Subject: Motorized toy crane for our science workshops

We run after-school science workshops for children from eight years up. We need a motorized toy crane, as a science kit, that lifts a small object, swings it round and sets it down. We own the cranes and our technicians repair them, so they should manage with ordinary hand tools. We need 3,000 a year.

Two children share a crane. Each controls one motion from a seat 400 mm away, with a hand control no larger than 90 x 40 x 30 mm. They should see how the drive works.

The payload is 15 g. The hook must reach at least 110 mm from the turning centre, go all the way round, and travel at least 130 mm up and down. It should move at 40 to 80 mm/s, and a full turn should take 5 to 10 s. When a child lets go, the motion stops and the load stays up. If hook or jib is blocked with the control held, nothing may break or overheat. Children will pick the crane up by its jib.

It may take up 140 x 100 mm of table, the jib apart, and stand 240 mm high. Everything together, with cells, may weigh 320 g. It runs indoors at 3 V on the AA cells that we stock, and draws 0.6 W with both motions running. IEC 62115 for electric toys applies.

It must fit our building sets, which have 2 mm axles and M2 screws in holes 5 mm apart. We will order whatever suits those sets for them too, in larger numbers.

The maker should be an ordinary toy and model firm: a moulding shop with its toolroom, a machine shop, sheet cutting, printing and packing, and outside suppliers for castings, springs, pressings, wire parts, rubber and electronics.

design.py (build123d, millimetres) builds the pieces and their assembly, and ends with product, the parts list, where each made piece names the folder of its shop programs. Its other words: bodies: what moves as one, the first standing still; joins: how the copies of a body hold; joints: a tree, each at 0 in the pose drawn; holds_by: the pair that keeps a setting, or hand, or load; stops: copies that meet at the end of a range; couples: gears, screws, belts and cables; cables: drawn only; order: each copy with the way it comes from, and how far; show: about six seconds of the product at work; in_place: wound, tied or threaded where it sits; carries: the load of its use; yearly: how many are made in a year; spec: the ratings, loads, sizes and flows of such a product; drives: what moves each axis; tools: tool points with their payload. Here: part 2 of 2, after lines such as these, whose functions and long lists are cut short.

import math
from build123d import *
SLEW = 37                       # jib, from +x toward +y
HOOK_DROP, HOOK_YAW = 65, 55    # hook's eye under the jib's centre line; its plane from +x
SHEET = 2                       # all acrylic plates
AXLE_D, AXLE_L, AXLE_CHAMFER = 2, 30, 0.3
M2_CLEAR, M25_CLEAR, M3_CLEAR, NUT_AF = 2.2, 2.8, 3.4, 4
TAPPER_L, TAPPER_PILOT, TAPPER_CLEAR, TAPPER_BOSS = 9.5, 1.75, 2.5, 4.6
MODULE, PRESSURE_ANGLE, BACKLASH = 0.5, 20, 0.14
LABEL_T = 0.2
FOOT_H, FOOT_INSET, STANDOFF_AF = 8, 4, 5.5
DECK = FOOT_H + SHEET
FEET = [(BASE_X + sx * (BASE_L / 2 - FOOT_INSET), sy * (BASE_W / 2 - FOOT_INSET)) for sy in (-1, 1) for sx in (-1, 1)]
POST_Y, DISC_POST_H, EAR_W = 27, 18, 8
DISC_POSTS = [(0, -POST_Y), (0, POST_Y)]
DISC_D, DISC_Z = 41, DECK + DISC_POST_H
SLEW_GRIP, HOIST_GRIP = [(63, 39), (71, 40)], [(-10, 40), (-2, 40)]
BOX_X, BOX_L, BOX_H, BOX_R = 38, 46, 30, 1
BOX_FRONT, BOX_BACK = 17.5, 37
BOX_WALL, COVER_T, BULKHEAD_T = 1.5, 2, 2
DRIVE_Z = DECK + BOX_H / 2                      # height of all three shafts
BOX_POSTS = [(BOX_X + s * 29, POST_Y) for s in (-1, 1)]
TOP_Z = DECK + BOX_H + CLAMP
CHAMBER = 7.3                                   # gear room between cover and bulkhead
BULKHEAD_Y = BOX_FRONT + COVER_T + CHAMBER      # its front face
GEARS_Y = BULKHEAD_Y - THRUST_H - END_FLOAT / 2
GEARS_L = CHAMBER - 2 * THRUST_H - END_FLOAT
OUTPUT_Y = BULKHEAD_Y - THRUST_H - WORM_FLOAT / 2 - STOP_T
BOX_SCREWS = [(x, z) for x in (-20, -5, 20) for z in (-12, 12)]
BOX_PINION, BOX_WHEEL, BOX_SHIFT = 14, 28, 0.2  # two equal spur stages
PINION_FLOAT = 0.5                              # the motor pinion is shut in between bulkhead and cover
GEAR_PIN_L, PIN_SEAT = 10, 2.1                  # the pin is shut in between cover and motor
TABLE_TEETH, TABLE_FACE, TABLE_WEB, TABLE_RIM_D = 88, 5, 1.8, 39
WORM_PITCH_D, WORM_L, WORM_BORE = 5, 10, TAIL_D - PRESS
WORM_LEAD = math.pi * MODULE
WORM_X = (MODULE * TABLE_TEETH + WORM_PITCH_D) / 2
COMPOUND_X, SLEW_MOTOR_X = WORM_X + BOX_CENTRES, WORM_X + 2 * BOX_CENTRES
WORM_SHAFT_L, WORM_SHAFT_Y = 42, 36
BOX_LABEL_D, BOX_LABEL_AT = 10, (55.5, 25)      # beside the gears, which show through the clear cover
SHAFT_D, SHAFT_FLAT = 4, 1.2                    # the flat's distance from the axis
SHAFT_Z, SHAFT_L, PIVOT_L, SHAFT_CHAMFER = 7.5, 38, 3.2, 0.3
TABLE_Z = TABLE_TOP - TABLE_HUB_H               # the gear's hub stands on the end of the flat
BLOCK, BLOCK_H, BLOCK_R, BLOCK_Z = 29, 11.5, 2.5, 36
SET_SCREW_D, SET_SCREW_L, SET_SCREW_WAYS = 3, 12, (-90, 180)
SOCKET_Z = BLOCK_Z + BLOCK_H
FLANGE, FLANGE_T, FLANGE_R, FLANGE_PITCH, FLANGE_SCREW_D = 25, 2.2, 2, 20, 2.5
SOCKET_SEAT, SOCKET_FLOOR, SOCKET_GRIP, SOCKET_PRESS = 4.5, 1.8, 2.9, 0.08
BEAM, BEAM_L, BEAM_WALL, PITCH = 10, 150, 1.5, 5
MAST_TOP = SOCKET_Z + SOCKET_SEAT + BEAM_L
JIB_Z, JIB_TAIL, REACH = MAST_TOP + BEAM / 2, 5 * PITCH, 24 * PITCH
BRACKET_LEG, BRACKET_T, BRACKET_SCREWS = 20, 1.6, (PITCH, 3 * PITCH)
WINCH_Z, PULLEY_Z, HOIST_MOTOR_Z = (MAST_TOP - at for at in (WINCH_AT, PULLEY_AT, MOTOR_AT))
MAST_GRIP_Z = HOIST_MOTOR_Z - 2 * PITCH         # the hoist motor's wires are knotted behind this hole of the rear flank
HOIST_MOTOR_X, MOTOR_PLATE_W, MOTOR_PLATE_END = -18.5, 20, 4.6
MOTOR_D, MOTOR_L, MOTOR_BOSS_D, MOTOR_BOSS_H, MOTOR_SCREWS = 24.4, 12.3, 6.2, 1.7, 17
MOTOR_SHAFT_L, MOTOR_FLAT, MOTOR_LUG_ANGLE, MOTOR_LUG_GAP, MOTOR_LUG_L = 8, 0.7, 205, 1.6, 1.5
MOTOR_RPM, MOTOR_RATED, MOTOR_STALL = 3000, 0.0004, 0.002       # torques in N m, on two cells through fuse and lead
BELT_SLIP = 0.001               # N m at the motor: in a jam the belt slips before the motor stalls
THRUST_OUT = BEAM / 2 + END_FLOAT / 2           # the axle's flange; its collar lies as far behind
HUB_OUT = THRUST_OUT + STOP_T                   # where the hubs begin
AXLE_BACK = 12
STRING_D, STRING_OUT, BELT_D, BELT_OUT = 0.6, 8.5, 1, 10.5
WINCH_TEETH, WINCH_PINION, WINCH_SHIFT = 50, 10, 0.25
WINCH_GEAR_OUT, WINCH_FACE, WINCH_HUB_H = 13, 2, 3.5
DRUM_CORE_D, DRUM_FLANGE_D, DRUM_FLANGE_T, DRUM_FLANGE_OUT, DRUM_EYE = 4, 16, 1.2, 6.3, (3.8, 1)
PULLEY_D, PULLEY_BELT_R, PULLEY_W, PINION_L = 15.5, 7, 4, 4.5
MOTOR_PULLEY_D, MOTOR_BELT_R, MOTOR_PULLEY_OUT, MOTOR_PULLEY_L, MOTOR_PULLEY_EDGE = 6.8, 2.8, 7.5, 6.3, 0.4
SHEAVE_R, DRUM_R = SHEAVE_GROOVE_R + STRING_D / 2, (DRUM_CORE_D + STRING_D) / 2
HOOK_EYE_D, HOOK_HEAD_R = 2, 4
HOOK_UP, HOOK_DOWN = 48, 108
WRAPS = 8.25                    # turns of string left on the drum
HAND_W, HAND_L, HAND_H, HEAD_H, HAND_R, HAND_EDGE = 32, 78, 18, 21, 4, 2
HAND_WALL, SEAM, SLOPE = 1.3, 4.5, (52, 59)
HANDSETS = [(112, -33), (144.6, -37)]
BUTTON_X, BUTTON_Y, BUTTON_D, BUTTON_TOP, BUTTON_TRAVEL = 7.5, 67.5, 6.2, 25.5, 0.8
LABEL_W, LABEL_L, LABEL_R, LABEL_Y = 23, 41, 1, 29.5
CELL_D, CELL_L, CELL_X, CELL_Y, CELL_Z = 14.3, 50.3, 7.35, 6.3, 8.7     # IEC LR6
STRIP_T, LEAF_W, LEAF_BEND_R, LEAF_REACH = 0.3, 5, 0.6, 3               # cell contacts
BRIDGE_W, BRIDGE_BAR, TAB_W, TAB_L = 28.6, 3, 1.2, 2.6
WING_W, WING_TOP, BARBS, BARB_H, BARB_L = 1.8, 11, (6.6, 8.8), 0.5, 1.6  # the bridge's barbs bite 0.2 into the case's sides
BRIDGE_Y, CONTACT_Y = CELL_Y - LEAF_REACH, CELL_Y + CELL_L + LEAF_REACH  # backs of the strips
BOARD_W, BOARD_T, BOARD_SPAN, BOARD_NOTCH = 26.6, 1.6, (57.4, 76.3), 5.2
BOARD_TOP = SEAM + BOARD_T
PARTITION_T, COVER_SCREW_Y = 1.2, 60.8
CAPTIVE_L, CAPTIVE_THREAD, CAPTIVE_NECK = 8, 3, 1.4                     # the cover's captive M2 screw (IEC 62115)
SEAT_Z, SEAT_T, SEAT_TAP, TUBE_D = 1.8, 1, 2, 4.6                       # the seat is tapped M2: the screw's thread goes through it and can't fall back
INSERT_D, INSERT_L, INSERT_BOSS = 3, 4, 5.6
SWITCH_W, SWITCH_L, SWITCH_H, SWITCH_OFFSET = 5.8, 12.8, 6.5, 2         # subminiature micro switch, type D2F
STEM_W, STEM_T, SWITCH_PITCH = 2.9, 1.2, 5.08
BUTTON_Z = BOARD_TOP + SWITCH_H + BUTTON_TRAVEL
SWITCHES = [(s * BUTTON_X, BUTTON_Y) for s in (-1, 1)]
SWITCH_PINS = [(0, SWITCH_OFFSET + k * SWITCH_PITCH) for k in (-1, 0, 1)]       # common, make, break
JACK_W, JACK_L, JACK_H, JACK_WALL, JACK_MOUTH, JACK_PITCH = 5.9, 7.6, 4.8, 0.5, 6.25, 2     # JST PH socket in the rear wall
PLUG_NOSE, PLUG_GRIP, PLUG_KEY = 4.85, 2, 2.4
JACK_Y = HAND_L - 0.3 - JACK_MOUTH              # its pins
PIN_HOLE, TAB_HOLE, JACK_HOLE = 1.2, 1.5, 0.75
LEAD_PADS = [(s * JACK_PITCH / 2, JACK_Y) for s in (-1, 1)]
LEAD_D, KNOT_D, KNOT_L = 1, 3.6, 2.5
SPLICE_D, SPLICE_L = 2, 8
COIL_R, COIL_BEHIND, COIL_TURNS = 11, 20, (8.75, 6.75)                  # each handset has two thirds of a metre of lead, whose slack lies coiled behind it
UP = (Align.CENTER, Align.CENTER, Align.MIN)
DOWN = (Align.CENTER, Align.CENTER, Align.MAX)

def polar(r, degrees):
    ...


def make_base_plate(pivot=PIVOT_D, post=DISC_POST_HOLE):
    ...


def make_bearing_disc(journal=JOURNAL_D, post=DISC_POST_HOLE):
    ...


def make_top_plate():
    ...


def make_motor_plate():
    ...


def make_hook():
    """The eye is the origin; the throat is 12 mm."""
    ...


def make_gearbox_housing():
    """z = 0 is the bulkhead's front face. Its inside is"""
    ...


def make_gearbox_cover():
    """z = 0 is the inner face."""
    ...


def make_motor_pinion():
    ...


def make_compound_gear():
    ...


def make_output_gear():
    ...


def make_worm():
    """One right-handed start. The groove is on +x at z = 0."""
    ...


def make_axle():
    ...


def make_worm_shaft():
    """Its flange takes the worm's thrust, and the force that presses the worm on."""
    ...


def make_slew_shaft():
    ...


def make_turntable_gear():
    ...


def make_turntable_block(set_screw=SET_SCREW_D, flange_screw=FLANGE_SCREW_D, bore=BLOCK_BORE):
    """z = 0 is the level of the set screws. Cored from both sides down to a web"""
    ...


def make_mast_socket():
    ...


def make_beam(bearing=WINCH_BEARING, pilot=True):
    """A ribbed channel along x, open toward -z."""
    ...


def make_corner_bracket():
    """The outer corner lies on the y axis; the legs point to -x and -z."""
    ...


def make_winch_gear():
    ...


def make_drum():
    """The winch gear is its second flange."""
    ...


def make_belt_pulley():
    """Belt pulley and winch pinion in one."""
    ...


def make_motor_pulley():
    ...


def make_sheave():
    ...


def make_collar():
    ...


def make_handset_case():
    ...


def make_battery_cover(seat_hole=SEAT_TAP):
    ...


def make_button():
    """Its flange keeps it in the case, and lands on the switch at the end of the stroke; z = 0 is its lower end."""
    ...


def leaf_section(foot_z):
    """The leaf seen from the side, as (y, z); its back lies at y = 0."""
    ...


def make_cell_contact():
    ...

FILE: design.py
def bridge_wing():
    """One end of the bridge's bar, as (x, z). The barbs' ramps lead the way in."""
    edge, land = BRIDGE_W / 2, 0.4
    barbs = [corner for z in BARBS for corner in ((edge, z), (edge + BARB_H, z), (edge + BARB_H, z + land), (edge, z + BARB_L))]
    return [(edge, SEAM), *barbs, (edge, WING_TOP), (edge - WING_W, WING_TOP), (edge - WING_W, SEAM + BRIDGE_BAR)]


def make_cell_bridge():
    with BuildPart() as bridge:
        with BuildSketch(Plane.XZ):
            Polygon(*bridge_wing(), *[(-x, z) for x, z in bridge_wing()[::-1]], align=None)
        extrude(amount=-STRIP_T)
        for s in (-1, 1):
            extrude(Pos(s * CELL_X, 0, 0) * leaf_section(SEAM + BRIDGE_BAR), amount=LEAF_W / 2, both=True)
    return bridge.part


CONTACT_PADS = [(s * CELL_X, CONTACT_Y - STRIP_T / 2) for s in (-1, 1)]


def board_outline():
    with BuildSketch(mode=Mode.PRIVATE) as outline:
        with Locations((0, sum(BOARD_SPAN) / 2)):
            RectangleRounded(BOARD_W, BOARD_SPAN[1] - BOARD_SPAN[0], 1.5)
        with Locations((0, BOARD_SPAN[0])):
            SlotCenterToCenter(2 * (COVER_SCREW_Y - BOARD_SPAN[0]), BOARD_NOTCH, rotation=90, mode=Mode.SUBTRACT)
    return outline.sketch


def make_switch_board():
    with BuildPart() as board:
        extrude(board_outline(), amount=BOARD_T)
        with Locations((0, BUTTON_Y)):
            Hole(TAPPER_CLEAR / 2)
        with Locations([(x + dx, y + dy) for x, y in SWITCHES for dx, dy in SWITCH_PINS]):
            Hole(PIN_HOLE / 2)
        with Locations(CONTACT_PADS):
            Hole(TAB_HOLE / 2)
        with Locations(LEAD_PADS):
            Hole(JACK_HOLE / 2)
    return board.part


def make_handset_label():
    with BuildPart() as label:
        with BuildSketch():
            RectangleRounded(LABEL_W, LABEL_L, LABEL_R)
        extrude(amount=LABEL_T)
    return label.part


def make_gearbox_label():
    with BuildPart() as label:
        Cylinder(BOX_LABEL_D / 2, LABEL_T, align=UP)
    return label.part


# ================================================================ bought parts

def make_motor_can():
    """The face lies at z = 0, the shaft points to +z."""
    shell, magnet_d, face_t, cap_t = 0.6, 19, 2.4, 1.5
    with BuildPart() as can:
        Cylinder(MOTOR_D / 2, MOTOR_L, align=DOWN)
        fillet(can.edges().filter_by(GeomType.CIRCLE), shell)
        Cylinder(MOTOR_BOSS_D / 2, MOTOR_BOSS_H, align=UP)
        with Locations((0, 0, -MOTOR_L)):
            Cone(2.2, 2.8, 0.8, align=DOWN)
            with PolarLocations(5.5, 2, 20):
                Hole(0.7, 0.6)
            with PolarLocations(8.5, 2, 100):
                Hole(0.6, 0.6)
        with Locations((0, 0, -face_t)):
            Cylinder(magnet_d / 2, MOTOR_L - face_t - cap_t, align=DOWN, mode=Mode.SUBTRACT)
        with Locations((0, 0, 0.5 - MOTOR_L)):
            Cylinder(AXLE_D / 2 + 0.03, 2 * MOTOR_L, align=UP, mode=Mode.SUBTRACT)
        with GridLocations(0, MOTOR_SCREWS, 1, 2):
            Hole(1, face_t)
        with Locations(Rot(0, 0, MOTOR_LUG_ANGLE) * Pos(MOTOR_D / 2, 0, 1.2 - MOTOR_L)):
            with GridLocations(0, MOTOR_LUG_GAP, 1, 2):
                Box(2 * MOTOR_LUG_L, 1, 0.4)
    return can.part


def make_motor_rotor():
    """Shaft with a flat, three wound poles and the commutator."""
    pole_d, stack = 18.4, 5
    with BuildPart() as rotor:
        with Locations((0, 0, 0.7 - MOTOR_L)):
            Cylinder(AXLE_D / 2, MOTOR_L + MOTOR_SHAFT_L - 0.7, align=UP)
        chamfer(rotor.edges().sort_by(Axis.Z)[-1], 0.2)
        with Locations((0, -MOTOR_FLAT, MOTOR_BOSS_H + 0.3)):
            Box(AXLE_D, AXLE_D, MOTOR_SHAFT_L, align=(Align.CENTER, Align.MAX, Align.MIN), mode=Mode.SUBTRACT)
        with BuildSketch(Plane.XY.offset(-3.2)):
            Circle(pole_d / 2)
            with PolarLocations(7, 3):
                Rectangle(7, 1.6, mode=Mode.SUBTRACT)
        extrude(amount=-stack)
        with Locations((0, 0, -2.6)):
            Cylinder(1.8, 8, align=DOWN)
    return rotor.part


def make_belt():
    """Round rubber belt; the motor pulley's axis is the origin."""
    far = Vector(-HOIST_MOTOR_X, PULLEY_Z - HOIST_MOTOR_Z)
    way = math.degrees(math.atan2(far.Y, far.X))
    wrap = math.degrees(math.acos((MOTOR_BELT_R - PULLEY_BELT_R) / far.length))
    small, large = (lambda a: Vector(polar(MOTOR_BELT_R, way + a))), (lambda a: far + Vector(polar(PULLEY_BELT_R, way + a)))
    with BuildPart() as belt:
        with BuildLine() as path:
            Line(small(-wrap), large(-wrap))
            ThreePointArc(large(-wrap), large(0), large(wrap))
            Line(large(wrap), small(wrap))
            ThreePointArc(small(wrap), small(180), small(-wrap))
        with BuildSketch(Plane(small(-wrap), z_dir=large(-wrap) - small(-wrap))):
            Circle(BELT_D / 2)
        sweep(path=path.wire())
    return belt.part


def make_standoff(height):
    with BuildPart() as standoff:
        with BuildSketch():
            RegularPolygon(STANDOFF_AF / 2, 6, major_radius=False)
            Circle(1.5, mode=Mode.SUBTRACT)
        extrude(amount=height)
    return standoff.part


def make_screw(d, length, head_d, head_h, point=0.0, key=0.0):
    """Pan head with a cross recess, or with a key size a button head."""
    rim = head_h * (0.15 if key else 0.45)
    top = head_d * (0.24 if key else 0.3)
    tip, taper = (0.2, point) if point else (0.38 * d, 0.12 * d)
    with BuildPart() as screw:
        with BuildSketch(Plane.XZ):
            with BuildLine():
                Polyline((top, head_h), (0, head_h), (0, -length), (tip, -length), (d / 2, taper - length), (d / 2, 0), (head_d / 2, 0), (head_d / 2, rim))
                RadiusArc((head_d / 2, rim), (top, head_h), -0.5 * head_d)
            make_face()
        revolve()
        with BuildSketch(Plane.XY.offset(head_h)):
            if key:
                RegularPolygon(key / 2, 6, major_radius=False)
            else:
                Rectangle(d, d / 4)
                Rectangle(d / 4, d)
        extrude(amount=-0.6 * head_h, mode=Mode.SUBTRACT)
    return screw.part


def make_captive_screw():
    """Pan head M2, its shank necked between head and thread."""
    with BuildPart() as screw:
        add(make_screw(2, CAPTIVE_L, 4, 1.6))
        with BuildSketch():
            Circle(1.5)
            Circle(CAPTIVE_NECK / 2, mode=Mode.SUBTRACT)
        extrude(amount=CAPTIVE_THREAD - CAPTIVE_L, mode=Mode.SUBTRACT)
    return screw.part


def make_insert():
    with BuildPart() as insert:
        Cylinder(INSERT_D / 2, INSERT_L, align=DOWN)
        Hole(1)
    return insert.part


def make_gear_pin():
    with BuildPart() as pin:
        Cylinder(AXLE_D / 2, GEAR_PIN_L, align=UP)
        chamfer(pin.edges().filter_by(GeomType.CIRCLE), AXLE_CHAMFER)
    return pin.part


def make_set_screw():
    with BuildPart() as screw:
        Cylinder(SET_SCREW_D / 2, SET_SCREW_L, align=DOWN)
        chamfer(screw.edges().sort_by(Axis.Z)[0], 0.5)
        with BuildSketch():
            RegularPolygon(0.75, 6, major_radius=False)
        extrude(amount=-2, mode=Mode.SUBTRACT)
    return screw.part


def make_nut():
    with BuildPart() as nut:
        with BuildSketch():
            RegularPolygon(NUT_AF / 2, 6, major_radius=False)
            Circle(1, mode=Mode.SUBTRACT)
        extrude(amount=1.6)
    return nut.part


def make_cell():
    nub_d, nub_h = 5.1, 1.2
    with BuildPart() as cell:
        Cylinder(CELL_D / 2, CELL_L - nub_h, align=UP)
        chamfer(cell.edges().filter_by(GeomType.CIRCLE), 0.4)
        Cylinder(nub_d / 2, CELL_L, align=UP)
    return cell.part


def make_switch_body():
    """The origin lies on the board, under the stem."""
    with BuildPart() as body:
        with Locations((0, SWITCH_OFFSET)):
            Box(SWITCH_W, SWITCH_L, SWITCH_H, align=UP)
        with Locations(SWITCH_PINS):
            Box(0.9, 0.4, 3.5, align=DOWN)
        with Locations((0, 0, SWITCH_H - 2 - BUTTON_TRAVEL)):
            Box(STEM_W + 1.2, STEM_T + 1.2, BUTTON_TRAVEL + 1, align=UP, mode=Mode.SUBTRACT)
            Box(STEM_W + 0.2, STEM_T + 0.2, SWITCH_H, align=UP, mode=Mode.SUBTRACT)
    return body.part


def make_switch_stem():
    with BuildPart() as stem:
        with Locations((0, 0, SWITCH_H - 2)):
            Box(STEM_W + 1, STEM_T + 1, 1, align=UP)
            Box(STEM_W, STEM_T, 2 + BUTTON_TRAVEL, align=UP)
    return stem.part


def plug_section(grip=0.0):
    """The plug's nose with its key, as it lies in the socket's mouth."""
    with BuildSketch(mode=Mode.PRIVATE) as section:
        with Locations((0, JACK_H / 2)):
            Rectangle(JACK_W - 2 * JACK_WALL + grip, JACK_H - 2 * JACK_WALL + grip)
            Rectangle(PLUG_KEY, JACK_H / 2, align=(Align.CENTER, Align.MIN))
    return Plane.XZ.offset(-JACK_MOUTH) * section.sketch


def make_lead_socket():
    """The origin lies on the board between its pins; the mouth looks toward +y."""
    with BuildPart() as socket:
        with Locations((0, JACK_MOUTH - JACK_L / 2)):
            Box(JACK_W, JACK_L, JACK_H, align=UP)
        extrude(plug_section(), amount=PLUG_NOSE, mode=Mode.SUBTRACT)
        with GridLocations(JACK_PITCH, 0, 2, 1):
            Cylinder(0.25, 3.4, align=DOWN)
    return socket.part


def make_lead_plug():
    with BuildPart() as plug:
        extrude(plug_section(0.02), amount=PLUG_NOSE)
        with Locations((0, JACK_MOUTH + PLUG_GRIP / 2, 0.3)):
            Box(JACK_W - 0.1, PLUG_GRIP, JACK_H - 0.3, align=UP)
        with Locations([(x, JACK_MOUTH + PLUG_GRIP / 2, JACK_H / 2) for x, _ in LEAD_PADS]):
            Box(1.4, PLUG_GRIP, 2, mode=Mode.SUBTRACT)
    return plug.part


# ================================================================ places

TURN = Rot(0, 0, SLEW)
HANDS = [Pos(x, y, 0) for x, y in HANDSETS]
FLIP = Rot(180, 0, 0)


def facing(x, y, z, turn=0.0):
    """A place whose z points to the front."""
    return Location((x, y, z), (90, 0, 0)) * Rot(0, 0, turn)


def on_mast(x, out, z, turn=0.0):
    return TURN * facing(x, -out, z, turn)


def point(place, *xyz):
    return list((place * Pos(*xyz)).position)


def way(place, *xyz):
    return list((place * Pos(*xyz)).position - place.position)


BOX = facing(BOX_X, BULKHEAD_Y, DRIVE_Z)
SLEW_MOTOR = facing(SLEW_MOTOR_X, BULKHEAD_Y + BULKHEAD_T, DRIVE_Z, 180)
HOIST_MOTOR = on_mast(HOIST_MOTOR_X, BEAM / 2, HOIST_MOTOR_Z)
# the worm's groove meets the nearest tooth of the turntable gear
TOOTH_Y = MODULE * TABLE_TEETH / 2 * math.radians(math.remainder(SLEW, 360 / TABLE_TEETH))
WORM_TURN = 180 - 360 * (WORM_L / 2 - TOOTH_Y) / WORM_LEAD
SET_SCREW_Z = BLOCK_Z + BLOCK_H / 2
SET_SCREWS = [TURN * Pos(0, 0, SET_SCREW_Z) * Rot(0, 0, a) * Rot(0, 90, 0) * Pos(0, 0, r + SET_SCREW_L) for a, r in zip(SET_SCREW_WAYS, (SHAFT_FLAT, SHAFT_D / 2))]
FLANGE_SCREWS = [(sx * FLANGE_PITCH / 2, sy * FLANGE_PITCH / 2) for sx in (-1, 1) for sy in (-1, 1)]
CORNER = TURN * Pos(-BEAM / 2, 0, MAST_TOP)
BOLTS = ([CORNER * Location((-BRACKET_T, 0, -s), (0, -90, 0)) for s in BRACKET_SCREWS]
         + [CORNER * Pos(-s, 0, BEAM) for s in BRACKET_SCREWS]
         + [on_mast(0, BEAM / 2 + SHEET, HOIST_MOTOR_Z + s * PITCH) for s in (-1, 1)])
BOLT_GRIPS = [BEAM + BRACKET_T] * 4 + [BEAM + SHEET] * 2
AXLES = [(0, PULLEY_Z), (0, WINCH_Z), (0, JIB_Z), (REACH, JIB_Z)]
FALL = point(TURN, REACH + SHEAVE_R, -STRING_OUT, JIB_Z)        # where the string leaves the tip sheave
HOOK = Pos(FALL[0], FALL[1], JIB_Z - HOOK_DROP) * Rot(0, 0, HOOK_YAW) * facing(0, SHEET / 2, 0)
HOIST_SPLICES = [TURN * Plane((-42, 2.2 * k, 55), z_dir=(-0.5, 0, -1)).location for k in (0, 1)]      # they pass 4 mm over the top plate's screws
SLEW_SPLICES = [Plane((75, 34 + 2.2 * k, DECK + 7), z_dir=(-1, 0.3, 0)).location for k in (0, 1)]

if __name__ == "__main__":
    m3_screw, m25_screw = make_screw(3, 8, 5.7, 1.65, key=2), make_screw(2.5, 16, 4.7, 1.5, key=1.5)
    bolt, motor_screw, tapper = make_screw(2, 16, 4, 1.6), make_screw(2, 4, 4, 1.6), make_screw(2.2, TAPPER_L, 4.2, 1.8, point=1.75)
    nut, set_screw, gear_pin = make_nut(), make_set_screw(), make_gear_pin()
    foot, disc_post, box_post = (make_standoff(h) for h in (FOOT_H, DISC_POST_H, BOX_H))
    can, rotor, beam, axle, collar, sheave = make_motor_can(), make_motor_rotor(), make_beam(), make_axle(), make_collar(), make_sheave()
    case, cover, button, board, label = make_handset_case(), make_battery_cover(), make_button(), make_switch_board(), make_handset_label()
    contact, bridge, cell, switch, stem = make_cell_contact(), make_cell_bridge(), make_cell(), make_switch_body(), make_switch_stem()
    socket, plug, insert, captive = make_lead_socket(), make_lead_plug(), make_insert(), make_captive_screw()
    assembly = Compound(children=[
        Pos(0, 0, FOOT_H) * make_base_plate(),  # Base plate-1
        *[Pos(x, y, 0) * foot for x, y in FEET],  # Foot
        *[Pos(x, y, DECK) * disc_post for x, y in DISC_POSTS],  # Disc post
        *[Pos(x, y, DECK) * box_post for x, y in BOX_POSTS],  # Gearbox post
        *[Pos(x, y, DECK) * m3_screw for x, y in FEET],  # Plate screw
        *[Pos(x, y, FOOT_H) * FLIP * m3_screw for x, y in DISC_POSTS + BOX_POSTS],  # Plate screw
        *[Pos(x, y, TOP_Z + SHEET) * m3_screw for x, y in BOX_POSTS],  # Plate screw
        *[Pos(x, y, DISC_Z + SHEET) * m3_screw for x, y in DISC_POSTS],  # Plate screw
        Pos(0, 0, DISC_Z) * make_bearing_disc(),  # Bearing disc-1
        Pos(BOX_X, POST_Y, TOP_Z) * make_top_plate(),  # Top plate-1
        BOX * make_gearbox_housing(),  # Gearbox housing-1
        BOX * Pos(0, 0, CHAMBER) * make_gearbox_cover(),  # Gearbox cover-1
        *[BOX * Pos(x, z, CHAMBER + COVER_T) * tapper for x, z in BOX_SCREWS],  # Tapping screw
        facing(BOX_LABEL_AT[0], BOX_FRONT, BOX_LABEL_AT[1]) * make_gearbox_label(),  # Gearbox label-1
        *[place * can for place in (SLEW_MOTOR, HOIST_MOTOR)],  # Motor can
        *[place * rotor for place in (SLEW_MOTOR, HOIST_MOTOR)],  # Motor rotor
        *[place * Pos(0, s * MOTOR_SCREWS / 2, SHEET) * motor_screw for place in (SLEW_MOTOR, HOIST_MOTOR) for s in (-1, 1)],  # Motor screw
        SLEW_MOTOR * Pos(0, 0, BULKHEAD_T + PINION_FLOAT) * make_motor_pinion(),  # Motor pinion-1
        facing(COMPOUND_X, BULKHEAD_Y + BULKHEAD_T, DRIVE_Z) * gear_pin,  # Gear pin-1
        facing(COMPOUND_X, GEARS_Y, DRIVE_Z) * make_compound_gear(),  # Compound gear-1
        facing(WORM_X, OUTPUT_Y, DRIVE_Z, 180 / BOX_WHEEL) * make_output_gear(),  # Output gear-1
        facing(WORM_X, WORM_SHAFT_Y, DRIVE_Z) * make_worm_shaft(),  # Worm shaft-1
        facing(WORM_X, WORM_L / 2, DRIVE_Z, WORM_TURN) * make_worm(),  # Worm-1
        TURN * Pos(0, 0, SHAFT_Z) * make_slew_shaft(),  # Slew shaft-1
        TURN * Pos(0, 0, TABLE_Z) * make_turntable_gear(),  # Turntable gear-1
        TURN * Pos(0, 0, SET_SCREW_Z) * make_turntable_block(),  # Turntable block-1
        *[place * set_screw for place in SET_SCREWS],  # Set screw
        TURN * Pos(0, 0, SOCKET_Z) * make_mast_socket(),  # Mast socket-1
        *[TURN * Pos(x, y, SOCKET_Z + FLANGE_T) * m25_screw for x, y in FLANGE_SCREWS],  # Socket screw
        CORNER * Rot(0, 90, 0) * beam,  # Beam-1
        TURN * Pos(-JIB_TAIL, 0, MAST_TOP) * beam,  # Beam-2
        CORNER * make_corner_bracket(),  # Corner bracket-1
        *[place * bolt for place in BOLTS],  # Beam screw
        *[place * Pos(0, 0, -grip) * FLIP * Rot(0, 0, 30) * nut for place, grip in zip(BOLTS, BOLT_GRIPS)],  # Nut
        on_mast(0, BEAM / 2, HOIST_MOTOR_Z) * make_motor_plate(),  # Motor plate-1
        on_mast(HOIST_MOTOR_X, MOTOR_PULLEY_OUT, HOIST_MOTOR_Z) * make_motor_pulley(),  # Motor pulley-1
        on_mast(HOIST_MOTOR_X, BELT_OUT, HOIST_MOTOR_Z) * make_belt(),  # Belt-1
        *[on_mast(x, -AXLE_BACK, z) * axle for x, z in AXLES],  # Axle
        on_mast(0, HUB_OUT, PULLEY_Z, 90 + 180 / WINCH_PINION) * make_belt_pulley(),  # Belt pulley-1
        on_mast(0, HUB_OUT, WINCH_Z) * make_drum(),  # Drum-1
        on_mast(0, WINCH_GEAR_OUT, WINCH_Z, -90) * make_winch_gear(),  # Winch gear-1
        *[on_mast(x, HUB_OUT, z) * sheave for x, z in AXLES[2:]],  # Sheave
        *[on_mast(x, -THRUST_OUT, z) * FLIP * collar for x, z in AXLES[1:]],  # Collar
        HOOK * make_hook(),  # Hook-1
        *[hand * case for hand in HANDS],  # Handset case
        *[hand * cover for hand in HANDS],  # Battery cover
        *[hand * Pos(0, LABEL_Y, HAND_H) * label for hand in HANDS],  # Handset label
        *[hand * Pos(0, 0, SEAM) * board for hand in HANDS],  # Switch board
        *[hand * Pos(x, y, BOARD_TOP) * switch for hand in HANDS for x, y in SWITCHES],  # Switch body
        *[hand * Pos(x, y, BOARD_TOP) * stem for hand in HANDS for x, y in SWITCHES],  # Switch stem
        *[hand * Pos(*SWITCHES[0], BUTTON_Z) * button for hand in HANDS],  # Red button
        *[hand * Pos(*SWITCHES[1], BUTTON_Z) * button for hand in HANDS],  # Green button
        *[hand * Pos(x, CONTACT_Y, 0) * Rot(0, 0, 180) * contact for hand in HANDS for x, _ in CONTACT_PADS],  # Cell contact
        *[hand * Pos(0, BRIDGE_Y, 0) * bridge for hand in HANDS],  # Cell bridge
        *[hand * Location((s * CELL_X, CELL_Y + CELL_L * (s > 0), CELL_Z), (s * 90, 0, 0)) * cell for hand in HANDS for s in (-1, 1)],  # Cell
        *[hand * Pos(0, BUTTON_Y, SEAM) * FLIP * tapper for hand in HANDS],  # Tapping screw
        Pos(0, 0, SOCKET_Z + SOCKET_SEAT - SOCKET_FLOOR) * FLIP * tapper,  # Tapping screw-9
        *[hand * Pos(0, COVER_SCREW_Y, BOARD_TOP) * FLIP * insert for hand in HANDS],  # Cover insert
        *[hand * Pos(0, COVER_SCREW_Y, SEAT_Z) * FLIP * captive for hand in HANDS],  # Cover screw
        *[hand * Pos(0, JACK_Y, BOARD_TOP) * socket for hand in HANDS],  # Lead socket
        *[hand * Pos(0, JACK_Y, BOARD_TOP) * plug for hand in HANDS],  # Lead plug
    ])


# ================================================================ product

def made(folder, material, finish, **more):
    return {"folder": folder, "material": material, "finish": finish, **more}


def tapped(d, pitch, start, end):
    return {"male": False, "d": d, "pitch": pitch, "from": list(start), "to": list(end)}


def standoff(height):
    return {"bought": f"nylon hex standoff M3x{height}, female", "material": "PA6", "finish": "#e6e3d6 plastic",
            "threads": [tapped(3, 0.5, (0, 0, 0), (0, 0, height))]}


def copies(name, *numbers):
    return [f"{name}-{n}" for n in numbers]


def put(names, place, *direction, travel=20):
    return {"put": names if isinstance(names, list) else [names], "from": way(place, *direction), "travel": travel}


def hinge(name, on, place, **more):
    return {"name": name, "type": "hinge", "on": on, "moves": name, "at": point(place, 0, 0, 0), "axis": way(place, 0, 0, 1), **more}


def run(body, place, *stations):
    """Points of a cable on one body, each with its heading."""
    return [[body, point(place, *at), way(place, *heading)] for at, heading in stations]


def lug(body, motor, k, bent=0):
    return run(body, motor * Rot(0, 0, MOTOR_LUG_ANGLE), ((MOTOR_D / 2 + MOTOR_LUG_L, (k - 0.5) * MOTOR_LUG_GAP, 1.2 - MOTOR_L), (*polar(1, bent), 0)))


def coil(n, k):
    """A lead's slack, wound down to the table in quarter turns; it leaves in line with its handset's plug."""
    centre, pitch = HANDS[n] * Pos(COIL_R, HAND_L + COIL_BEHIND, LEAD_D / 2), LEAD_D + 0.1
    turns = [centre * Pos(0, 0, q / 4 * pitch) * Rot(0, 0, -90 * q) for q in range(round(4 * COIL_TURNS[n]), -1, -1)]
    run_out = centre * Pos(0, -COIL_R / 2, 0)
    return [station for place in (*turns, run_out) for station in run("base", place, (((k - 0.5) * pitch - COIL_R, 0, 0), (0, -1, 0)))]


def into_handset(hand, k):
    x, z, end = LEAD_PADS[k][0], BOARD_TOP + JACK_H / 2, JACK_Y + JACK_MOUTH
    return run("base", hand, ((x, end + PLUG_GRIP + 3, z), (0, -1, 0)), ((x, end, z), (0, -1, 0)))


def under_base(holes):
    """The place of a lead's knot, under the base plate between its two holes; z runs along the lead."""
    first, second = (Vector(*hole, FOOT_H - 4.5) for hole in holes)
    return Plane((first + second) / 2, z_dir=second - first).location


def through_base(holes, k):
    (x0, y0), (x1, y1), core = *holes, (k - 0.5) * (LEAD_D + 0.1)
    x, y, z = point(under_base(holes), 0, 0, 0)
    return run("base", WORLD, *[((x0, y0 + core, level), (0, 0, -1)) for level in (DECK + 1, FOOT_H - 0.5)], ((x, y + core, z), (x1 - x0, y1 - y0, 0)),
               *[((x1, y1 + core, level), (0, 0, 1)) for level in (FOOT_H - 0.5, DECK + 1)])


def through_mast(k):
    """Under the hoist motor into the mast's open side, out through its rear flank, and back behind the motor."""
    core = (k - 0.5) * (LEAD_D + 0.1)
    z = MAST_GRIP_Z + core
    return run("mast", TURN, ((HOIST_MOTOR_X - 4, 4, 62 - core), (1, -0.2, -0.1)), ((-10, 0, z - 1.5), (1, -0.2, 0.6)), ((-4, -1.5, z), (1, 0, 0)),
               ((0, 2.5, z), (0, 1, 0)), ((0, BEAM / 2 + 1, z), (0, 1, 0)), ((-5, 11, z), (-1, 0, 0)), ((-30, 10, z), (-1, -0.3, -0.3)))


def drum_wraps():
    """The string from its knot in the flange, round the drum in quarter turns."""
    first = DRUM_FLANGE_OUT + DRUM_FLANGE_T + STRING_D / 2
    pitch = (WINCH_GEAR_OUT - STRING_D / 2 - first) / WRAPS
    knot = run("winch", on_mast(0, DRUM_FLANGE_OUT, WINCH_Z), ((0, -DRUM_EYE[0], -0.4), (0, 0, 1)), ((0, -DRUM_EYE[0], DRUM_FLANGE_T), (0, 0, 1)))
    turns = [on_mast(0, first + k / 4 * pitch, WINCH_Z, -90 * k) for k in range(1, round(4 * WRAPS) + 1)]
    return knot + [station for turn in turns for station in run("winch", turn, ((0, -DRUM_R, 0), (-1, 0, 0)))]


def hoist_to(angle, seconds):
    """The winch turns to an angle, and the string takes both sheaves along."""
    sheaves = round(angle * DRUM_R / SHEAVE_R)
    return {"move": {"winch": angle, "head sheave": sheaves, "tip sheave": sheaves}, "seconds": seconds, "steady": True}


def press(button=None):
    return {"move": {name: BUTTON_TRAVEL if name == button else 0 for name in BUTTONS}, "seconds": 0.15}


def handset_steps(n):
    """The case lies on its face for all that goes into it. The lead is plugged in last."""
    pair = (2 * n - 1, 2 * n)
    board = [put(f"Switch board-{n}", WORLD, 0, 0, 1),
             *[put([f"Switch body-{k}", f"Switch stem-{k}"], WORLD, 0, 0, 1) for k in pair],
             put([f"Lead socket-{n}", *copies("Cell contact", *pair)], WORLD, 0, 0, 1)]
    steps = [put(f"Handset case-{n}", WORLD, 0, 0, 1), put(f"Handset label-{n}", WORLD, 0, 0, 1),
             put([f"Cover insert-{n}", f"Cell bridge-{n}"], WORLD, 0, 0, -1), put([f"Red button-{n}", f"Green button-{n}"], WORLD, 0, 0, -1, travel=30),
             {"group": f"board {n}", "steps": board}, put(f"@board {n}", WORLD, 0, 0, -1, travel=30), put(f"Tapping screw-{6 + n}", WORLD, 0, 0, -1),
             put(copies("Cell", *pair), WORLD, 0, 0, -1), put(f"Battery cover-{n}", WORLD, 0, 0, -1), put(f"Cover screw-{n}", WORLD, 0, 0, -1),
             put(f"Lead plug-{n}", WORLD, 0, 1, 0)]
    return [{"group": f"handset {n}", "steps": steps}, put(f"@handset {n}", WORLD, 0, 0, 1, travel=30)]


def axle_steps(n, wheel):
    steps = [put(f"Axle-{n}", TURN, 0, -1, 0), put(wheel, TURN, 0, -1, 0)]
    return [{"group": f"axle {n}", "steps": steps}, put(f"@axle {n}", TURN, 0, -1, 0, travel=40)]


WORLD = Location()
MOTOR = "DC motor type 300, 3 V 0.4 A stalled, 3000 rpm, 2 mm shaft with flat"
PUSH_SWITCH = "subminiature changeover micro switch type D2F, 12.8 x 5.8, pin plunger, 30 V 2 A, spring return"
BLUE, YELLOW, ORANGE, WHITE, BLACK = "#35aef2 plastic", "#f5d416 plastic", "#fba832 plastic", "#f6f5f0 plastic", "#17181b plastic"
ACETAL, PALE = "acetal (POM)", "#ddd6d0 plastic"
BOX_STAGE, WINCH_STAGE, BELT_STAGE = BOX_WHEEL / BOX_PINION, WINCH_TEETH / WINCH_PINION, PULLEY_BELT_R / MOTOR_BELT_R
SLEW_RATIO, HOIST_RATIO = TABLE_TEETH * BOX_STAGE ** 2, WINCH_STAGE * BELT_STAGE        # 352 and 12.5
SLEW_EFFICIENCY, HOIST_EFFICIENCY = 0.2, 0.6
PAY_OUT = math.radians(DRUM_R)                  # mm of string to a degree of the winch
BUTTONS = {f"{motion} {colour.lower()} button": (f"{colour} button-{h + 1}", 2 * h + s + 1, point(HANDS[h], *SWITCHES[s], BOARD_TOP + SWITCH_H))
           for h, motion in enumerate(("slew", "hoist")) for s, colour in enumerate(("Red", "Green"))}

# Supply: each handset is a rail of its own, two AA cells, 3 V, 0.1 A running and under 0.4 A with its motor stalled.
# Handset 1 feeds the slew motor, handset 2 the hoist motor: cell contacts, resettable fuse (0.5 A, against a shorted lead), switches, keyed plug (2 A), pale twin lead, splices, the motor's red and black wires.
# Each motor wire hangs on the common of a changeover micro switch (2 A, break before make), at rest on minus, pressed on plus.
# With no button or both pressed no current leaves the cells and the motor is shorted, which slows it. There is no brake, encoder, sensor or stop button.
CABLES = [
    {"d": STRING_D, "finish": "white cotton", "through": drum_wraps()},

    {"d": STRING_D, "finish": "white cotton", "through": [
        *run("mast", TURN, ((-DRUM_R, STRING_D / 2 - WINCH_GEAR_OUT, WINCH_Z), (-0.08, 0.06, 1)), ((-SHEAVE_R, -STRING_OUT, JIB_Z - 0.6), (-0.08, 0.06, 1)),
             ((polar(SHEAVE_R, 135)[0], -STRING_OUT, JIB_Z + polar(SHEAVE_R, 135)[1]), (1, 0, 1)),
             ((0, -STRING_OUT, JIB_Z + SHEAVE_R), (1, 0, 0)), ((REACH, -STRING_OUT, JIB_Z + SHEAVE_R), (1, 0, 0)),
             ((REACH + polar(SHEAVE_R, 45)[0], -STRING_OUT, JIB_Z + polar(SHEAVE_R, 45)[1]), (1, 0, -1)),
             ((REACH + SHEAVE_R, -STRING_OUT, JIB_Z), (0, 0, -1)))]},
    {"d": STRING_D, "finish": "white cotton", "through": [["mast", FALL, [0, 0, -1]], *run("hook", HOOK, ((0, HOOK_HEAD_R, SHEET / 2), (0, -1, 0)))]},
    {"d": STRING_D, "finish": "white cotton", "through": [      # the knot through the hook's eye, and its loose end
        *run("hook", HOOK * Pos(0, 0, SHEET / 2), ((0, HOOK_HEAD_R + 0.6, 0), (0, 0, 1)), ((0, 2.5, 1.8), (0, -1, 0)), ((0, 0.3, 0), (0, 0, -1)),
             ((0, 2.5, -1.8), (0, 1, 0)), ((0, HOOK_HEAD_R + 1.2, 0), (-1, 0.3, 1)), ((-4.5, 0, 7), (-0.4, -1, 0.5)))]},
    *[{"d": SPLICE_D, "finish": "black rubber", "through": run(body, place, ((0, 0, 0), (0, 0, 1)), ((0, 0, SPLICE_L), (0, 0, 1)))}
      for body, places in (("base", SLEW_SPLICES), ("mast", HOIST_SPLICES)) for place in places],
    *[{"d": LEAD_D, "finish": colour, "through": [
        *lug("base", SLEW_MOTOR, k), *run("base", WORLD, ((68, 38 + 1.1 * k, 28), (1, -0.2, -0.7)), ((79, 33.5 + 2.2 * k, 21), (0, -0.2, -1))),
        *run("base", SLEW_SPLICES[k], ((0, 0, 0), (0, 0, 1)))]} for k, colour in enumerate(("red plastic", "black plastic"))],
    *[{"d": LEAD_D, "finish": PALE, "through": [
        *run("base", SLEW_SPLICES[k], ((0, 0, SPLICE_L), (0, 0, 1))), *through_base(SLEW_GRIP, k),
        *run("base", WORLD, ((77, 43 + 1.1 * k, 14), (1, 0.6, 0)), ((100, 56 + 1.1 * k, 14), (1, 0.2, -0.1))),
        *coil(0, k), *into_handset(HANDS[0], k)]} for k in (0, 1)],
    *[{"d": LEAD_D, "finish": colour, "through": [*lug("mast", HOIST_MOTOR, k, 60), *through_mast(k), *run("mast", HOIST_SPLICES[k], ((0, 0, 0), (0, 0, 1)))]}
      for k, colour in enumerate(("red plastic", "black plastic"))],
    # between its knots in the mast and the base the hoist lead hangs in a free loop, long enough for half a turn each way
    *[{"d": LEAD_D, "finish": PALE, "through": [
        *run("mast", HOIST_SPLICES[k], ((0, 0, SPLICE_L), (0, 0, 1))),
        *run("base", WORLD, ((-37, -20, 30 + 1.1 * k), (0.2, 1, -1)), ((-27, 10, 15 + 1.1 * k), (0.3, 1, -0.1)), ((-15, 36 + 1.1 * k, 16), (1, 1, 0))),
        *through_base(HOIST_GRIP, k),
        *run("base", WORLD, ((3, 45 + 1.1 * k, 15), (1, 1, 0)), ((50, 52 + 1.1 * k, 6), (1, 0.1, -0.1)), ((92, 55 + 1.1 * k, 6), (1, 0, 0)),
             ((112, 49 + 1.1 * k, 3), (1, -0.1, 0)), ((144, 48 + 1.1 * k, 3), (1, 0, 0.1)), ((151, 48.3 + 1.1 * k, 8), (1, 0.2, 0))),
        *coil(1, k), *into_handset(HANDS[1], k)]} for k in (0, 1)],
    # knots under the base and inside the mast take every pull off the motors' lugs; they are drawn as beads
    *[{"d": KNOT_D, "finish": finish, "through": run(body, place, ((0, 0, -KNOT_L / 2), (0, 0, 1)), ((0, 0, KNOT_L / 2), (0, 0, 1)))}
      for body, place, finish in (("base", under_base(SLEW_GRIP), PALE), ("base", under_base(HOIST_GRIP), PALE),
                                  ("mast", on_mast(0, BEAM_WALL + KNOT_L / 2 + 0.2 - BEAM / 2, MAST_GRIP_Z), "black plastic"))],
]

product = {
    "name": "Motorized toy crane science kit",
    "yearly": 3000,         # of this kit; the moulds of beams, wheels and handsets also serve the maker's other kits and its range of model parts
    "pieces": {
        "Base plate": made("base_plate", "acrylic", "clear"),
        "Bearing disc": made("bearing_disc", "acrylic", "clear"),
        "Top plate": made("top_plate", "acrylic", "clear"),
        "Motor plate": made("motor_plate", "acrylic", BLACK),
        "Hook": made("hook", "acrylic", "#c9cacc plastic"),
        "Gearbox housing": made("gearbox_housing", "ABS", BLACK),
        "Gearbox cover": made("gearbox_cover", "ABS", "clear"),
        "Gearbox label": made("gearbox_label", "PET", "#d5d4d0 plastic"),
        "Motor pinion": made("motor_pinion", ACETAL, WHITE),
        "Compound gear": made("compound_gear", "PA6", WHITE),
        "Output gear": made("output_gear", ACETAL, WHITE),
        "Worm shaft": made("worm_shaft", "cold-heading steel C10C", "nickel"),
        "Worm": made("worm", ACETAL, WHITE),
        "Slew shaft": made("slew_shaft", "stainless steel 303", "stainless steel"),
        "Turntable gear": made("turntable_gear", ACETAL, WHITE),
        "Turntable block": made("turntable_block", ACETAL, "#e4e0d4 plastic", threads=[
            *[tapped(SET_SCREW_D, 0.5, (*polar(BLOCK / 2, a), 0), (*polar(SHAFT_D / 2, a), 0)) for a in SET_SCREW_WAYS],
            *[tapped(FLANGE_SCREW_D, 0.45, (x, y, 0), (x, y, -BLOCK_H / 2)) for x, y in FLANGE_SCREWS]]),
        "Mast socket": made("mast_socket", "ABS", YELLOW),
        "Beam": made("beam", "ABS", BLUE),
        "Corner bracket": made("corner_bracket", "PA6-GF30", BLACK),        # it alone carries the crane when that is lifted by the jib
        "Motor pulley": made("motor_pulley", ACETAL, "#f09c40 plastic"),
        "Axle": made("axle", "cold-heading steel C10C", "nickel"),
        "Belt pulley": made("belt_pulley", ACETAL, WHITE),
        "Drum": made("drum", ACETAL, WHITE),
        "Winch gear": made("winch_gear", ACETAL, ORANGE),
        "Sheave": made("sheave", ACETAL, "#fcc414 plastic"),
        "Collar": made("collar", "HDPE", WHITE),
        "Handset case": made("handset_case", "ABS", BLACK),
        "Battery cover": made("battery_cover", "ABS", BLACK, threads=[tapped(SEAT_TAP, 0.4, (0, COVER_SCREW_Y, SEAT_Z), (0, COVER_SCREW_Y, SEAT_Z + SEAT_T))]),
        "Handset label": made("handset_label", "PET", "#ee2c3c plastic"),
        "Red button": made("button", "ABS", "#e63228 plastic"),
        "Green button": made("button", "ABS", "#6fdc50 plastic"),
        "Switch board": made("switch_board", "FR4", "green"),
        "Cell contact": made("cell_contact", "phosphor bronze", "nickel", flexible=True),
        "Cell bridge": made("cell_bridge", "phosphor bronze", "nickel", flexible=True),
        "Foot": standoff(FOOT_H), "Disc post": standoff(DISC_POST_H), "Gearbox post": standoff(BOX_H),
        "Plate screw": {"bought": "ISO7380 M3x8", "finish": "blackened steel"},
        "Socket screw": {"bought": "ISO7380 M2.5x16", "finish": "blackened steel"},
        "Set screw": {"bought": "ISO4026 M3x12", "finish": "blackened steel"},
        "Beam screw": {"bought": "ISO7045 M2x16"},
        "Motor screw": {"bought": "ISO7045 M2x4"},
        "Tapping screw": {"bought": "TAPPING 2.2x9.5"},
        "Nut": {"bought": "ISO4032 M2"},
        "Cover insert": {"bought": "INSERT M2x4"},
        "Cover screw": {"bought": "captive pan head screw M2x8, cross recess, neck 1.4", "material": "steel", "finish": "zinc steel",
                        "threads": [{"male": True, "d": 2, "pitch": 0.4, "from": [0, 0, CAPTIVE_THREAD - CAPTIVE_L], "to": [0, 0, -CAPTIVE_L]}]},
        "Lead socket": {"bought": "JST S2B-PH-K keyed socket, 2 poles, 2 A", "material": "PA6", "finish": WHITE, "grams": 0.15},
        "Lead plug": {"bought": "JST PHR-2 keyed plug, 2 poles, 2 A, crimped on its lead", "material": "PA6", "finish": WHITE, "grams": 0.15},
        "Gear pin": {"bought": "ISO2338 2x10"},
        "Cell": {"bought": "CELL AA", "finish": "#c98a3c paint", "grams": 23},
        "Motor can": {"bought": MOTOR, "material": "steel", "finish": "zinc steel", "grams": 15,
                      "threads": [tapped(2, 0.4, (0, s * MOTOR_SCREWS / 2, 0), (0, s * MOTOR_SCREWS / 2, -2.4)) for s in (-1, 1)]},
        "Motor rotor": {"bought": MOTOR, "material": "steel", "finish": "steel", "grams": 6},
        "Belt": {"bought": "round rubber drive belt 1 x 130", "material": "rubber", "finish": "black rubber", "grams": 0.13},
        "Switch body": {"bought": PUSH_SWITCH, "material": "PA6", "finish": "dark grey plastic", "grams": 0.5},
        "Switch stem": {"bought": PUSH_SWITCH, "material": ACETAL, "finish": WHITE, "grams": 0.1},
    },
    "bodies": {
        "base": ["Base plate-1"],       # the handsets lie loose on their leads and add nothing to its footing
        "mast": ["Slew shaft-1", "Turntable gear-1", "Turntable block-1", *copies("Set screw", 1, 2), "Mast socket-1", *copies("Socket screw", 1, 2, 3, 4),
                 *copies("Beam", 1, 2), "Tapping screw-9", "Corner bracket-1", *copies("Beam screw", *range(1, 7)), *copies("Nut", *range(1, 7)),
                 "Motor plate-1", "Motor can-2", *copies("Motor screw", 3, 4), "Belt-1"],
        "worm": ["Worm shaft-1", "Worm-1", "Output gear-1"],
        "compound gear": ["Compound gear-1"],
        "slew rotor": ["Motor rotor-1", "Motor pinion-1"],
        "winch": ["Axle-2", "Drum-1", "Winch gear-1", "Collar-1"],
        "belt pulley": ["Axle-1", "Belt pulley-1"],
        "hoist rotor": ["Motor rotor-2", "Motor pulley-1"],
        "head sheave": ["Axle-3", "Sheave-1", "Collar-2"],
        "tip sheave": ["Axle-4", "Sheave-2", "Collar-3"],
        "hook": ["Hook-1"],
        **{name: [button, f"Switch stem-{n}"] for name, (button, n, _) in BUTTONS.items()},
    },
    "joins": [
        ["Gearbox label-1", "Gearbox cover-1", "glue"], ["Gearbox cover-1", "Base plate-1", "press"], ["Turntable gear-1", "Slew shaft-1", "press"],
        ["Motor pinion-1", "Motor rotor-1", "press"], ["Motor pulley-1", "Motor rotor-2", "press"],
        # the wheels sit on knurls that the shafts are drawn without; the mast is pushed in, then screwed from below
        ["Output gear-1", "Worm shaft-1", "press"], ["Worm-1", "Worm shaft-1", "press"], ["Beam-1", "Mast socket-1", "press"],
        ["Belt pulley-1", "Axle-1", "press"], ["Drum-1", "Axle-2", "press"], ["Winch gear-1", "Axle-2", "press"],
        *[[f"Sheave-{n}", f"Axle-{n + 2}", "press"] for n in (1, 2)], *[[f"Collar-{n}", f"Axle-{n + 1}", "press"] for n in (1, 2, 3)],
        *[[button, f"Switch stem-{n}", "rests"] for button, n, _ in BUTTONS.values()],
        *[[f"{part}-{n}", f"Switch board-{(n + 1) // 2}", "solder"] for part in ("Switch body", "Cell contact") for n in (1, 2, 3, 4)],
        *[[f"Lead socket-{n}", f"Switch board-{n}", "solder"] for n in (1, 2)], *[[f"Lead plug-{n}", f"Lead socket-{n}", "press"] for n in (1, 2)],
        *[[f"{part}-{n}", f"Handset case-{n}", "press"] for part in ("Cell bridge", "Cover insert") for n in (1, 2)],
        *[[f"Handset label-{n}", f"Handset case-{n}", "glue"] for n in (1, 2)],
        *[[f"Battery cover-{n}", f"Handset case-{n}", "snap"] for n in (1, 2)],
    ],
    "joints": [
        # the slew has no stop: only the hoist lead limits it, to about one turn
        {"name": "slew", "type": "hinge", "on": "base", "moves": "mast", "at": [0, 0, DISC_Z + SHEET / 2], "axis": [0, 0, 1], "range": [-180, 180]},
        hinge("worm", "base", facing(WORM_X, BULKHEAD_Y, DRIVE_Z)),
        hinge("compound gear", "base", facing(COMPOUND_X, GEARS_Y - GEARS_L / 2, DRIVE_Z)),
        hinge("slew rotor", "base", SLEW_MOTOR),
        hinge("winch", "mast", on_mast(0, 0, WINCH_Z), range=[round(-HOOK_DOWN / PAY_OUT), round(HOOK_UP / PAY_OUT)]),
        hinge("belt pulley", "mast", on_mast(0, 0, PULLEY_Z)),
        hinge("hoist rotor", "mast", HOIST_MOTOR),
        hinge("head sheave", "mast", on_mast(0, 0, JIB_Z)),
        hinge("tip sheave", "mast", on_mast(REACH, 0, JIB_Z)),
        {"name": "hook", "type": "cord", "on": "mast", "moves": "hook", "at": FALL, "axis": [0, 0, -1], "range": [-HOOK_UP, HOOK_DOWN]},
        # a finger holds a button down, and the spring inside its switch brings it back
        *[{"name": name, "type": "slide", "on": "base", "moves": name, "at": at, "axis": [0, 0, -1], "range": [0, BUTTON_TRAVEL], "holds_by": "hand"}
          for name, (_, _, at) in BUTTONS.items()],
    ],
    "stops": [{"joint": name, "at": end, "between": [f"Switch stem-{n}", f"Switch body-{n}"]} for name, (_, n, _) in BUTTONS.items() for end in (0, BUTTON_TRAVEL)],
    "couples": [
        {"follows": "worm", "drive": "slew", "ratio": TABLE_TEETH, "between": ["Worm-1", "Turntable gear-1"]},
        {"follows": "compound gear", "drive": "worm", "ratio": -BOX_STAGE, "between": ["Compound gear-1", "Output gear-1"]},
        {"follows": "slew rotor", "drive": "compound gear", "ratio": -BOX_STAGE, "between": ["Motor pinion-1", "Compound gear-1"]},
        {"follows": "belt pulley", "drive": "winch", "ratio": -WINCH_STAGE, "between": ["Belt pulley-1", "Winch gear-1"]},
        {"follows": "hoist rotor", "drive": "belt pulley", "between": ["Motor pulley-1", "Belt pulley-1"], "belt": "Belt-1"},
        # the last 45 mm of lift wind on a second layer, a quarter faster; the string also turns both sheaves
        {"follows": "hook", "drive": "winch", "ratio": -PAY_OUT, "drum": "Drum-1"},
    ],
    "drives": [
        {"joint": joint, "by": [f"Motor can-{n}", f"Motor rotor-{n}"], "rated": round(MOTOR_RATED * ratio * efficiency, 4),
         "peak": round(most * ratio * efficiency, 4), "speed": round(6 * MOTOR_RPM / ratio), "brake": False}
        for n, (joint, ratio, efficiency, most) in enumerate((("slew", SLEW_RATIO, SLEW_EFFICIENCY, MOTOR_STALL), ("winch", HOIST_RATIO, HOIST_EFFICIENCY, BELT_SLIP)), 1)],
    "tools": [{"on": "Hook-1", "at": point(HOOK, 4.2, -24, SHEET / 2), "payload_kg": 0.015}],
    "carries": [{"on": ["Hook-1"], "newtons": 0.15}],
    "cables": CABLES,
    "order": [
        put("Base plate-1", WORLD, 0, 0, 1),
        put(copies("Disc post", 1, 2) + copies("Gearbox post", 1, 2), WORLD, 0, 0, 1), put(copies("Plate screw", 5, 6, 7, 8), WORLD, 0, 0, -1),
        put(copies("Foot", 1, 2, 3, 4), WORLD, 0, 0, -1), put(copies("Plate screw", 1, 2, 3, 4), WORLD, 0, 0, 1),
        {"group": "gearbox", "steps": [
            put("Gearbox housing-1", BOX, 0, 0, 1), put(["Motor can-1", "Motor rotor-1"], BOX, 0, 0, -1), put(copies("Motor screw", 1, 2), BOX, 0, 0, 1),
            put(["Motor pinion-1", "Gear pin-1"], BOX, 0, 0, 1), put("Compound gear-1", BOX, 0, 0, 1),
            {"group": "worm shaft", "steps": [put("Worm shaft-1", BOX, 0, 0, 1), put("Output gear-1", BOX, 0, 0, 1, travel=35)]},
            put("@worm shaft", BOX, 0, 0, 1, travel=25), put("Gearbox cover-1", BOX, 0, 0, 1, travel=35),
            put(copies("Tapping screw", *range(1, 7)), BOX, 0, 0, 1), put(["Worm-1", "Gearbox label-1"], BOX, 0, 0, 1)]},
        put("@gearbox", WORLD, 0, 0, 1, travel=40),
        {"group": "slew shaft", "steps": [put("Slew shaft-1", WORLD, 0, 0, 1), put("Turntable gear-1", WORLD, 0, 0, 1, travel=30)]},
        put("@slew shaft", WORLD, 0, 0, 1, travel=40), put("Bearing disc-1", WORLD, 0, 0, 1), put(copies("Plate screw", 11, 12), WORLD, 0, 0, 1),
        put("Top plate-1", WORLD, 0, 0, 1), put(copies("Plate screw", 9, 10), WORLD, 0, 0, 1),
        # all that stands on the turntable is built on the bench, where each axle's end can lie on an anvil while its wheel or collar is pressed on
        {"group": "upper works", "steps": [
            put("Mast socket-1", WORLD, 0, 0, 1), put("Beam-1", WORLD, 0, 0, 1), put("Tapping screw-9", WORLD, 0, 0, -1),
            put("Turntable block-1", WORLD, 0, 0, -1), put(copies("Socket screw", 1, 2, 3, 4), WORLD, 0, 0, 1),
            put("Corner bracket-1", TURN, -1, 0, 0), put(copies("Beam screw", 1, 2), TURN, -1, 0, 0), put(copies("Nut", 1, 2), TURN, 1, 0, 0),
            put("Beam-2", TURN, 0, 0, 1), put(copies("Nut", 3, 4), TURN, 0, 1, 0), put(copies("Beam screw", 3, 4), TURN, 0, 0, 1),
            {"group": "hoist motor", "steps": [
                put("Motor plate-1", TURN, 0, -1, 0), put(["Motor can-2", "Motor rotor-2"], TURN, 0, 1, 0),
                put(copies("Motor screw", 3, 4), TURN, 0, -1, 0), put("Motor pulley-1", TURN, 0, -1, 0)]},
            put("@hoist motor", TURN, 0, -1, 0), put(copies("Beam screw", 5, 6), TURN, 0, -1, 0), put(copies("Nut", 5, 6), TURN, 0, 1, 0),
            *axle_steps(2, "Drum-1"), *axle_steps(1, "Belt pulley-1"),
            # an endless ring, stretched 6% over both pulleys; to change it, one collar comes off and both winch axles draw out
            {"put": ["Belt-1"], "in_place": "wound"},
            put("Winch gear-1", TURN, 0, -1, 0), *axle_steps(3, "Sheave-1"), *axle_steps(4, "Sheave-2"),
            put(copies("Collar", 1, 2, 3), TURN, 0, 1, 0)]},
        put("@upper works", WORLD, 0, 0, 1, travel=25), *[put(f"Set screw-{n}", place, 0, 0, 1) for n, place in enumerate(SET_SCREWS, 1)],
        put("Hook-1", WORLD, 0, 0, -1),                 # it is tied to the string
        *handset_steps(1), *handset_steps(2),
    ],
    "show": [
        press("hoist green button"), hoist_to(-1500, 1.1), press("hoist red button"), hoist_to(500, 1.4),
        press("slew green button"), {"move": {"slew": -95}, "seconds": 1.9, "steady": True},
        press("hoist green button"), hoist_to(-1500, 1.4), press(),
    ],
    "spec": {"grams": 280, "volts": 3, "watts": 0.6},
}
